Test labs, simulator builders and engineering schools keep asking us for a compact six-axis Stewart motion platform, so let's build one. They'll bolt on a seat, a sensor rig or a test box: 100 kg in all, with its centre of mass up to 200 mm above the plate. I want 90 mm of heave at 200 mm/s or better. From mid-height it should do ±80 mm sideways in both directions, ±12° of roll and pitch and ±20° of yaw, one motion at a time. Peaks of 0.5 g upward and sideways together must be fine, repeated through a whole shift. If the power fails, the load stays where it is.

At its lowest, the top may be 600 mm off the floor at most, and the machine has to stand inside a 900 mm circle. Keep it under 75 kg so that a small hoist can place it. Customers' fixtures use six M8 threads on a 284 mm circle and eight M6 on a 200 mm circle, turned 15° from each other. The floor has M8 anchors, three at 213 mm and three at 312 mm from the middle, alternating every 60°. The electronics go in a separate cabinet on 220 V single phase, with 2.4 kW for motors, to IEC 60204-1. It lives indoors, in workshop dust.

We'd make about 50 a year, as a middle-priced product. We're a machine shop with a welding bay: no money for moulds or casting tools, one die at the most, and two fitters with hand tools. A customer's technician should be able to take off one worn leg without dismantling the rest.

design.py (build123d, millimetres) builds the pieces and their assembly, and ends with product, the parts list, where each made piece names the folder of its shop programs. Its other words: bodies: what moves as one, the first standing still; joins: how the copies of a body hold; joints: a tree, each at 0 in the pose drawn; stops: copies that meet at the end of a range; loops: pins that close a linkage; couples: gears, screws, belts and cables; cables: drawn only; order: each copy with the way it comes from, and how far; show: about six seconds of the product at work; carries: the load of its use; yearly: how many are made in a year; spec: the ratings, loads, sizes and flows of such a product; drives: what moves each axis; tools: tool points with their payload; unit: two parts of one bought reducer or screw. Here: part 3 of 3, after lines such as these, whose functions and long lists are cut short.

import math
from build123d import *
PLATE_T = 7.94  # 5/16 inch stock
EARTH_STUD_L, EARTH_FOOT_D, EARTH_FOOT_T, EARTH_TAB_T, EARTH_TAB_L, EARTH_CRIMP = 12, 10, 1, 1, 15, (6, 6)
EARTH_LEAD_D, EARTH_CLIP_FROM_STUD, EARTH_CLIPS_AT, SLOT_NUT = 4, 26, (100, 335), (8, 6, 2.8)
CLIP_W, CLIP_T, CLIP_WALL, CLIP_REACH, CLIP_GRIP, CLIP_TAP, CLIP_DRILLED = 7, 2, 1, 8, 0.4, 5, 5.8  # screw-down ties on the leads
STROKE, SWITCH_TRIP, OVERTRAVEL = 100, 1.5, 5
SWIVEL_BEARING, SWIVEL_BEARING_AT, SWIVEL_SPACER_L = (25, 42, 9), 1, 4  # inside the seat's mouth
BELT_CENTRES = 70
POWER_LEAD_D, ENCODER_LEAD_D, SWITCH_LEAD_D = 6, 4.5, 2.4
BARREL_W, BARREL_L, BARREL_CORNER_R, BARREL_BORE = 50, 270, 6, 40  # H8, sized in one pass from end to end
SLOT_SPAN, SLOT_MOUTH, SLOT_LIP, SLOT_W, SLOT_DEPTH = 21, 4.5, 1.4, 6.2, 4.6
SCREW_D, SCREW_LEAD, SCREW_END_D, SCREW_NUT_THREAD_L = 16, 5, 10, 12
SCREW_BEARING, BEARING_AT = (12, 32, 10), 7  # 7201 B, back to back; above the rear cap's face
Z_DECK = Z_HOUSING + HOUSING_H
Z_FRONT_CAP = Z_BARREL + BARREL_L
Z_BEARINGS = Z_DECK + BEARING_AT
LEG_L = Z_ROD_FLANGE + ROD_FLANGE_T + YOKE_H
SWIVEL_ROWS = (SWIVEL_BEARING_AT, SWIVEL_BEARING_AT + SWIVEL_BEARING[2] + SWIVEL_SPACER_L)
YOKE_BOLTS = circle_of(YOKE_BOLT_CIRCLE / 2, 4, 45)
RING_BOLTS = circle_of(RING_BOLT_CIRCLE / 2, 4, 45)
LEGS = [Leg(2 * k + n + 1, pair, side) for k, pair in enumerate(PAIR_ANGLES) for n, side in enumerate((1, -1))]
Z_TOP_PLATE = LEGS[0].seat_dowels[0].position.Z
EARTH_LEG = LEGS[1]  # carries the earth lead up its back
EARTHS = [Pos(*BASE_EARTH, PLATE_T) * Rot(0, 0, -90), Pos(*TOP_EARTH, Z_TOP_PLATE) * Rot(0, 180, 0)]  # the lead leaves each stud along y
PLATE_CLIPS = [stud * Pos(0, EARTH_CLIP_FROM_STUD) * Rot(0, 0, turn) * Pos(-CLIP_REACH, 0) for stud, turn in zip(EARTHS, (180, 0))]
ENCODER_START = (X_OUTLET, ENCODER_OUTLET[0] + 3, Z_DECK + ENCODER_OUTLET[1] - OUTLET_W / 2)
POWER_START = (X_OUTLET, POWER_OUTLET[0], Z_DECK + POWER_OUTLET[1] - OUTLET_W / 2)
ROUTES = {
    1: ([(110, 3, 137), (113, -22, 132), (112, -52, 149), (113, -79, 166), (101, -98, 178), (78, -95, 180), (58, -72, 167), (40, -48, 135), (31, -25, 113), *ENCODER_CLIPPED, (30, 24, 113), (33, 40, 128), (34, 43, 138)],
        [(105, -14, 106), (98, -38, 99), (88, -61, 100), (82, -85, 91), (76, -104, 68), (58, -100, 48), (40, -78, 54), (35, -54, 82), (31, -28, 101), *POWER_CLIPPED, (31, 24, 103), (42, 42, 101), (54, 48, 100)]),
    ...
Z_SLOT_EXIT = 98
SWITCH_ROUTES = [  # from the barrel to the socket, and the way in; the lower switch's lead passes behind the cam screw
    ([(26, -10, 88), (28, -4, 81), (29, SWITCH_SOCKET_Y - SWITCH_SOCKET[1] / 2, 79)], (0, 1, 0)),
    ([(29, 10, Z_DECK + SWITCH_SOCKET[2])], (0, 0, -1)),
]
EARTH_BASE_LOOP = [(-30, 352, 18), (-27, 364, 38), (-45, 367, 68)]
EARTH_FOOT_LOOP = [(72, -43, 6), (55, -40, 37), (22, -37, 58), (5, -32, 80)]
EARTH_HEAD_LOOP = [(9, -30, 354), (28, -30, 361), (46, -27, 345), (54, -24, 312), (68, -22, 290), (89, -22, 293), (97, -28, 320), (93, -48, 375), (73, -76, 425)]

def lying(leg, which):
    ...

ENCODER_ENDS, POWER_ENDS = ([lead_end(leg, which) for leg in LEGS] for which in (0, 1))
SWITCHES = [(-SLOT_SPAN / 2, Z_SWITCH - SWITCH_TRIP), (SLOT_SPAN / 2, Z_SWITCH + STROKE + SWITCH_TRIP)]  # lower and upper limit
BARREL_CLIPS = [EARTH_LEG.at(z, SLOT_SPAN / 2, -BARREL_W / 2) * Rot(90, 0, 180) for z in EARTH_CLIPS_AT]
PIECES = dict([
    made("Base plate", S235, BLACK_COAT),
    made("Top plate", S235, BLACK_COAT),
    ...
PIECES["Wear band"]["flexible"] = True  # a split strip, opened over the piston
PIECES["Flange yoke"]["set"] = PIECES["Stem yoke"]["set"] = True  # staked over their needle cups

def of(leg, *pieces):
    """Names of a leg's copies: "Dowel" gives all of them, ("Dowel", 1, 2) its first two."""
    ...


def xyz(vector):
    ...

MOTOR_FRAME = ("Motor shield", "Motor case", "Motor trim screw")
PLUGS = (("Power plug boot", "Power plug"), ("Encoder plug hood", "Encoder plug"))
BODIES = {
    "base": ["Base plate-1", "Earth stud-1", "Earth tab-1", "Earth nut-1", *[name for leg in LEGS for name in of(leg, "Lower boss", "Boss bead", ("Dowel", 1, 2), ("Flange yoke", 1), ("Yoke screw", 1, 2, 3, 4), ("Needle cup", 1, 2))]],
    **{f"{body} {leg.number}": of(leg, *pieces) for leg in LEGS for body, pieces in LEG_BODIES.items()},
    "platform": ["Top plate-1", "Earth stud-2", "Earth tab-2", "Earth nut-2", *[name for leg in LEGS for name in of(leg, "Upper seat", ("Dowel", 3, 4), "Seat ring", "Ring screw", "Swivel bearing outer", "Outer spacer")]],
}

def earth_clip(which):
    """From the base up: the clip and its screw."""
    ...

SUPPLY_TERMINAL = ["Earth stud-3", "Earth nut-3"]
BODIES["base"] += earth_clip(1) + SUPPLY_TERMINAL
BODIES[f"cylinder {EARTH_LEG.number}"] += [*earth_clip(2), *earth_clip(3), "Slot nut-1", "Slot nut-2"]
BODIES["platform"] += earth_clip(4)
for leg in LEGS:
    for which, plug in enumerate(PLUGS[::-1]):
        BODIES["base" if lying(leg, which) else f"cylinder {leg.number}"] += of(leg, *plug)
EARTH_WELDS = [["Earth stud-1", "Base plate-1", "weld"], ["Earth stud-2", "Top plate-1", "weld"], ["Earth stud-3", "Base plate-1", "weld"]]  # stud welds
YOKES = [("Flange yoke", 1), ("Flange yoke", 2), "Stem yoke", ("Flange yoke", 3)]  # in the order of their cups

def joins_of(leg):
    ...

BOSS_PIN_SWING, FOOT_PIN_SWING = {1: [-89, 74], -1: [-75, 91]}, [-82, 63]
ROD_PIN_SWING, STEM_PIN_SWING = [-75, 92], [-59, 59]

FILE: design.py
def joints_of(leg):
    n = leg.number

    def joint(name, kind, on, moves, at, axis, **more):
        return {"name": f"{name} {n}", "type": kind, "on": on, "moves": moves, "at": xyz(at), "axis": xyz(axis), **more}

    joints = [
        joint("lower pin A", "hinge", "base", f"lower cross {n}", leg.lower, leg.boss_pin, range=BOSS_PIN_SWING[leg.side]),
        joint("lower pin B", "hinge", f"lower cross {n}", f"cylinder {n}", leg.lower, leg.foot_pin, range=FOOT_PIN_SWING),
        joint("leg", "slide", f"cylinder {n}", f"rod {n}", leg.at(Z_FRONT_CAP).position, leg.along, range=[-OVERTRAVEL, STROKE + OVERTRAVEL]),  # buffer to buffer
        joint("screw", "hinge", f"cylinder {n}", f"spindle {n}", leg.at(Z_BEARINGS + SCREW_BEARING[2]).position, leg.along),
        joint("motor", "hinge", f"cylinder {n}", f"rotor {n}", leg.at(Z_DECK, BELT_CENTRES).position, leg.along),
        joint("upper pin A", "hinge", f"rod {n}", f"upper cross {n}", leg.upper, leg.rod_pin, range=ROD_PIN_SWING),
        joint("upper pin B", "hinge", f"upper cross {n}", f"stem {n}", leg.upper, leg.stem_pin, range=STEM_PIN_SWING),
    ]
    return joints + [joint("swivel", "hinge", f"stem {n}", "platform", swivel_centre(leg), leg.swivel)] * (n == 1)


def swivel_centre(leg, rows=SWIVEL_ROWS):
    return (leg.seat * Pos(0, 0, sum(rows) / len(rows) + SWIVEL_BEARING[2] / 2)).position


# The supply and the controller stand in a cabinet, fed from 220 V AC, 13 A, through a 16 A breaker; its extension leads are left out with it.
# Drive bus, 310 V DC: six 400 W servo drives with braking resistors, 2.8 A rated and 8.4 A peak each, which trip on overload;
#   motor phases and earth in each power lead (4 x 0.75 mm2, as IEC 60204-1 asks; 600 V ETFE cores of 1.6 mm in a PUR sheath).
# 24 V DC, 5 A: six brakes of 0.3 A, each switched by its drive behind a 1 A fuse, on two more cores of the power lead (2 x 0.25 mm2);
#   twelve switches of 10 mA behind one 0.5 A fuse, which reach the drives' two limit inputs by the M8 socket on each housing.
#   The encoders are absolute, so a leg seeks its lower switch only when it is commissioned, at 20 mm/s.
# 5 V DC, 0.15 A from each drive: its absolute encoder, by the shielded encoder lead, which also carries the data.
# Earth: each motor by its power lead; the base by the cabinet's earth lead, on a stud of its own; the top plate from the base's other stud by a
#   flexible lead of 4 mm2 in a black sleeve, with ring terminals under lock nuts, a clip beside each terminal and two on a rear barrel.
# Both motor leads are clipped to their barrel, which takes the pull of the extension leads.
# The cabinet's two-channel stop button, or a fault on any drive, halts all six legs, closes the brakes and then takes the torque off.
def cable(d, *through):
    return {"d": d, "finish": "black rubber", "through": [[body, *map(xyz, rest)] for body, *rest in through]}


def on_cylinder(leg, point, way=None):
    frame = Plane(leg.frame)
    heading = [(frame.from_local_coords(way) - frame.origin).normalized()] if way else []
    return f"cylinder {leg.number}", frame.from_local_coords(point), *heading


def cables_of(leg):
    leads, down, x_slot = [], (0, 0, -1), BARREL_W / 2 - (SLOT_DEPTH + SLOT_LIP) / 2
    for which, (d, start, plugs) in enumerate(((ENCODER_LEAD_D, ENCODER_START, ENCODER_ENDS), (POWER_LEAD_D, POWER_START, POWER_ENDS))):
        *route, end = [on_cylinder(leg, point) for point in ROUTES[leg.number][which]] + [("base", point) for point in lying(leg, which)]
        leads.append(cable(d, on_cylinder(leg, start, down), *route, (*end, Plane(plugs[leg.number - 1]).z_dir)))
    for (y, z), ((*route, end), last) in zip(SWITCHES, SWITCH_ROUTES):
        in_slot = [(x_slot, y, height) for height in range(Z_SLOT_EXIT, round(z) - 10, 25)][::-1]
        leads.append(cable(SWITCH_LEAD_D, on_cylinder(leg, (x_slot, y, z), down), *[on_cylinder(leg, point) for point in in_slot + route], on_cylinder(leg, end, last)))
    return leads


def earth_lead():
    def along(body, place, x, y, z, way):
        return body, (place * Pos(x, y, z)).position, Plane(place).y_dir * way

    def clipped(body, clip, way):
        return along(body, clip, CLIP_REACH, 0, CLIP_WALL + (EARTH_LEAD_D - CLIP_GRIP) / 2, way)

    crimp, barrel = (0, EARTH_TAB_L, EARTH_FOOT_T + EARTH_CRIMP[0] / 2), f"cylinder {EARTH_LEG.number}"
    foot, head = ([on_cylinder(EARTH_LEG, point) for point in loop] for loop in (EARTH_FOOT_LOOP, EARTH_HEAD_LOOP))
    return cable(
        EARTH_LEAD_D, along("base", EARTHS[0], *crimp, 1), clipped("base", PLATE_CLIPS[0], -1), *[("base", point) for point in EARTH_BASE_LOOP], *foot,
        *[clipped(barrel, clip, -1) for clip in BARREL_CLIPS], *head[:-2], *[(f"rod {EARTH_LEG.number}", point) for _, point in head[-2:]],
        clipped("platform", PLATE_CLIPS[1], -1), along("platform", EARTHS[1], *crimp, -1),
    )


def put(names, way=None, travel=40):
    return {"put": names, "from": xyz(way), "travel": travel} if way else {"put": names}


def group(name, *steps):
    return {"group": name, "steps": list(steps)}


# A cross leaves a yoke by tipping about a point beside and under its middle, which frees one trunnion, and then by straight moves.
CROSS_TIP_AT, CROSS_TIP = (13, 0, -14), 25
CROSS_WAY_OUT = [(-3.5, 0, 1.2), (-1.7, 0, 2.1), (-4.9, 0, 2.5), (-0.4, 0, 1.2), (0, 0, 30)]


def swing_in(names, cross, yoke, yoke_moves):
    """Brings a cross into a yoke, or a yoke over a cross."""
    normal, sign = Plane(cross).z_dir, -1 if yoke_moves else 1
    frame = Plane(cross.position, Plane(yoke).x_dir, normal * math.copysign(1, normal.dot(Plane(yoke).z_dir)))
    seen = Plane(frame.location * Rot(0, -CROSS_TIP * yoke_moves, 0))
    turn = {"at": xyz(frame.from_local_coords(CROSS_TIP_AT)), "axis": xyz(frame.y_dir), "angle": sign * CROSS_TIP}
    return {"put": names, "turn": turn, "path": [xyz((seen.from_local_coords(move) - seen.origin) * sign) for move in CROSS_WAY_OUT]}


def joint_steps(leg, which, places):
    """A universal joint, on the bench: a fixture holds the cross in the middle while each pair of cups is pressed in and staked."""
    steps, cross = [], leg.crosses[which - 1]
    for k, place in enumerate(places, 2 * which - 2):
        yoke, pin = of(leg, YOKES[k]), Plane(place).x_dir
        steps += [swing_in(yoke, cross, place, True)] if k % 2 else [put(yoke), swing_in(of(leg, ("Cross", which)), cross, place, False)]
        steps += [put([cup], pin * way, 14) for cup, way in zip(of(leg, ("Needle cup", 2 * k + 1, 2 * k + 2)), (1, -1))]
    return steps


def yoke_screw_steps(leg, which):
    """Each screw comes in from the side. The joint, whose other end is still free, is then bent aside, so that a straight driver reaches two screws at a time."""
    frame = Plane(leg.flange_yokes[which - 1])
    screws = of(leg, ("Yoke screw", *range(4 * which - 3, 4 * which + 1)))
    return [{"put": [screw], "path": [xyz(frame.z_dir * 11), xyz(frame.x_dir * x + frame.y_dir * y)]} for screw, (x, y) in zip(screws, YOKE_BOLTS)]


def ring_screw_steps(leg):
    """Each comes in from the side too, and is driven while the joint, which still hangs free, is bent 20 degrees away from it."""
    frame = Plane(leg.seat)
    return [{"put": [screw], "path": [xyz(-frame.z_dir * 9), xyz(frame.x_dir * x + frame.y_dir * y)]} for screw, (x, y) in zip(of(leg, "Ring screw"), RING_BOLTS)]

def leg_steps(leg):
    n, frame = leg.number, Plane(leg.frame)
    up, down, out, port = leg.along, -leg.along, frame.x_dir, frame.y_dir

    def fit(way, travel, *pieces):
        return put(of(leg, *pieces), way, travel)

    def first(*pieces):
        return put(of(leg, *pieces))

    def wound(*pieces):
        return {"put": of(leg, *pieces), "in_place": "wound"}

    def bearing(way, travel, name, which):
        return fit(way, travel, (f"{name} bearing inner", which), (f"{name} bearing outer", which))

    earth_clips = [put(["Slot nut-1"], down, 30), put(["Slot nut-2"], up, 30), *[put([name], -port, 10) for k in (2, 3) for name in earth_clip(k)]]
    return [
        group(f"retainer {n}", first("Bearing retainer"), fit(down, 10, "Lip seal")),
        group(f"piston {n}", first("Piston"), fit(-port, 10, "Guide key"), wound("Wear band", "Magnet strip")),
        group(
            f"barrel {n}", first("Barrel"), fit(port, 10, "Breather", "Grease plug"), fit(down, 70, ("Limit switch", 1)), fit(up, 160, ("Limit switch", 2)),
            fit(out, 8, "Switch set screw"), fit(out, 10, "Lead clip"), fit(out, 10, "Clip screw"), *earth_clips * (leg is EARTH_LEG),
        ),
        group(f"front cap {n}", first("Front cap"), fit(down, 35, "Rod bush"), fit(up, 10, "Wiper"), fit(down, 10, "Stop ring")),
        group(f"motor {n}", first(*MOTOR_FRAME, "Motor shaft"), fit(out, 10, "Motor key"), fit(down, 35, "Motor pulley"), fit(-port, 12, "Pulley set screw")),
        group(f"foot joint {n}", *joint_steps(leg, 1, (leg.boss_yoke, leg.foot_yoke))),
        group(
            f"leg {n}", first("Rear cap"),
            *[bearing(down, 35, "Screw", k) for k in (2, 1)],  # a matched pair, the wide faces of the outer rings together
            put([f"@retainer {n}"], down, 15), fit(up, 10, "Home ring"), fit(up, 70, "Ball screw", "Ball nut"),
            fit(down, 40, "Spacer"), fit(down, 35, "Bearing nut"), fit(port, 8, "Nut set screw"), fit(down, 25, "Pulley shim"), fit(out, 10, "Screw key"),
            put([f"@piston {n}"], up, 230), fit(port, 12, "Piston set screw"),  # 50 N m between the flats of ball nut and piston
            fit(up, 15, "Tip bush"), fit(up, 5, ("End washer", 2)), fit(up, 15, ("End screw", 2)),
            fit(up, 125, "Rod"), fit(up, 20, "Rod end"),  # 50 N m between the flats of piston and rod end draws both of the rod's threads tight
            put([f"@barrel {n}"], up, 340), put([f"@front cap {n}"], up, 95), fit(up, 25, "Cap screw"), fit(up, 25, "Rod nut"),
            fit(down, 40, "Belt housing"), fit(down, 65, "Tie screw"), fit(out, 15, "Switch socket"), fit(up, 20, "Socket screw"), fit(up, 15, "Cam screw"),
            put([f"@motor {n}"], up, 40), fit(up, 130, "Motor screw"),  # drawn tight only once the belt is on and the cam screw has tensioned it
            fit(down, 30, "Belt"), fit(down, 30, "Screw pulley"), fit(down, 12, ("End washer", 1)), fit(down, 20, ("End screw", 1)),
            fit(down, 10, ("Dowel", 5, 6)), fit(down, 10, "Housing cover"), fit(down, 20, "Cover screw"),
            put([f"@foot joint {n}"], down, 10), *yoke_screw_steps(leg, 2),
        ),
        group(
            f"stem {n}", *joint_steps(leg, 2, (leg.stem_yoke, leg.rod_yoke)),
            fit(down, 10, "Rod flange"), *yoke_screw_steps(leg, 3), fit(leg.swivel, 35, "Seat ring"),
            bearing(leg.swivel, 25, "Swivel", 1), fit(leg.swivel, 15, "Inner spacer", "Outer spacer"), bearing(leg.swivel, 25, "Swivel", 2),  # wide faces on the spacer
            fit(leg.swivel, 10, "Stem cap"), fit(leg.swivel, 15, "Stem screw"),  # 4 N m, which closes the inner rings and sets the preload
        ),
    ]


def earth_steps(which, way):
    names = [f"{name}-{which}" for name in ("Earth stud", "Earth tab", "Earth nut")] + earth_clip((1, 4)[which - 1])
    return [put([name], way, 15) for name in names]


def on_all_legs(*pieces):
    return [name for leg in LEGS for name in of(leg, *pieces)]


UP, DOWN = Vector(0, 0, 1), Vector(0, 0, -1)
# Each plate is welded clamped to a jig, stress relieved and pressed flat to 0.5 mm; then its bosses are tapped or its seats bored and tapped,
# and it is coated. The twelve joint centres are measured on the finished machine, and the controller works with those.
ORDER = [
    put(["Base plate-1"]), put(on_all_legs(("Dowel", 1, 2)), UP, 10), put(on_all_legs("Lower boss"), UP, 10),
    {"put": on_all_legs("Boss bead"), "in_place": "poured"}, *earth_steps(1, UP), *[put([name], UP, 15) for name in SUPPLY_TERMINAL],
    *[step for leg in LEGS for step in leg_steps(leg)],
    *[step for leg in LEGS for step in (put([f"@leg {leg.number}"], Plane(leg.boss).z_dir, 40), *yoke_screw_steps(leg, 1))],
    group(
        "platform", put(["Top plate-1"]), put(on_all_legs(("Dowel", 3, 4)), DOWN, 10), put(on_all_legs("Upper seat"), DOWN, 10), *earth_steps(2, DOWN),
        *[step for leg in LEGS for step in (put([f"@stem {leg.number}"], -leg.swivel, 35), *ring_screw_steps(leg))],
    ),
    put(["@platform"], UP, 60),
    *[step for leg, power, encoder in zip(LEGS, POWER_ENDS, ENCODER_ENDS) for step in (
        put(of(leg, *PLUGS[0]), Plane(power).z_dir, 5), put(of(leg, *PLUGS[1]), Plane(encoder).z_dir, 5))],
]

MID_HEAVE = 54


def pose(seconds, x=0, y=0, z=MID_HEAVE, roll=0, pitch=0, yaw=0):
    """The six strokes that shift and turn the platform about the middle of its upper crosses."""
    middle = Vector(0, 0, LEGS[0].upper.Z)
    move = Pos(middle + Vector(x, y, z)) * Rot(roll, pitch, yaw) * Pos(-middle)
    strokes = {f"leg {leg.number}": round(((move * Pos(leg.upper)).position - leg.lower).length - LEG_L, 1) + 0.0 for leg in LEGS}
    return {"move": strokes, "seconds": seconds}


PAYLOAD_KG, RATED_THRUST, PEAK_THRUST, LEG_SPEED = 100, 1350, 4000, 250  # 1.27 and 3.8 N m at 3000 rpm, 1:1 belt, 5 mm lead, 85%
TOOL_POINT = [0, 0, round(Z_TOP_PLATE + PLATE_T, 2)]

product = {
    "name": "Six-axis Stewart motion platform",
    "yearly": 50,
    "pieces": PIECES,
    "bodies": BODIES,
    "joins": EARTH_WELDS + [join for leg in LEGS for join in joins_of(leg)],
    "joints": [joint for leg in LEGS for joint in joints_of(leg)],
    # Swivels 2 to 6 close the loops, each by its two bearings.
    "loops": [{"between": [f"stem {leg.number}", "platform"], "at": xyz(swivel_centre(leg, [row])), "axis": xyz(leg.swivel)} for leg in LEGS[1:] for row in SWIVEL_ROWS],
    "stops": [{"joint": f"leg {leg.number}", "at": end, "between": of(leg, *pair)} for leg in LEGS for end, pair in ((-OVERTRAVEL, ("Ball nut", "Home ring")), (STROKE + OVERTRAVEL, ("Piston", "Stop ring")))],
    "couples": [couple for leg in LEGS for couple in (
        {"follows": f"screw {leg.number}", "drive": f"leg {leg.number}", "ratio": -360 / SCREW_LEAD, "between": of(leg, "Ball screw", "Ball nut"), "unit": True},
        {"follows": f"motor {leg.number}", "drive": f"screw {leg.number}", "between": of(leg, "Motor pulley", "Screw pulley"), "belt": of(leg, "Belt")[0]},
    )],
    "drives": [{"joint": f"leg {leg.number}", "by": of(leg, "Motor case", "Motor shaft"), "rated": RATED_THRUST, "peak": PEAK_THRUST, "speed": LEG_SPEED, "brake": True} for leg in LEGS],
    "tools": [{"on": "Top plate-1", "at": TOOL_POINT, "payload_kg": PAYLOAD_KG}],
    "carries": [{"on": ["Top plate-1"], "newtons": round(PAYLOAD_KG * 9.81)}],
    "cables": [*[lead for leg in LEGS for lead in cables_of(leg)], earth_lead()],
    "order": ORDER,
    "show": [
        pose(0.9, z=100), pose(0.7, roll=15), pose(0.8, roll=-15), pose(0.7, pitch=15), pose(0.8, pitch=-15),
        pose(0.6, yaw=20), pose(0.6, x=80), pose(0.6, y=-80), pose(0.8, z=0),
    ],
    "spec": {
        "grams": 60000,
        "volts": 220,
        "watts": 2400,
    },
}
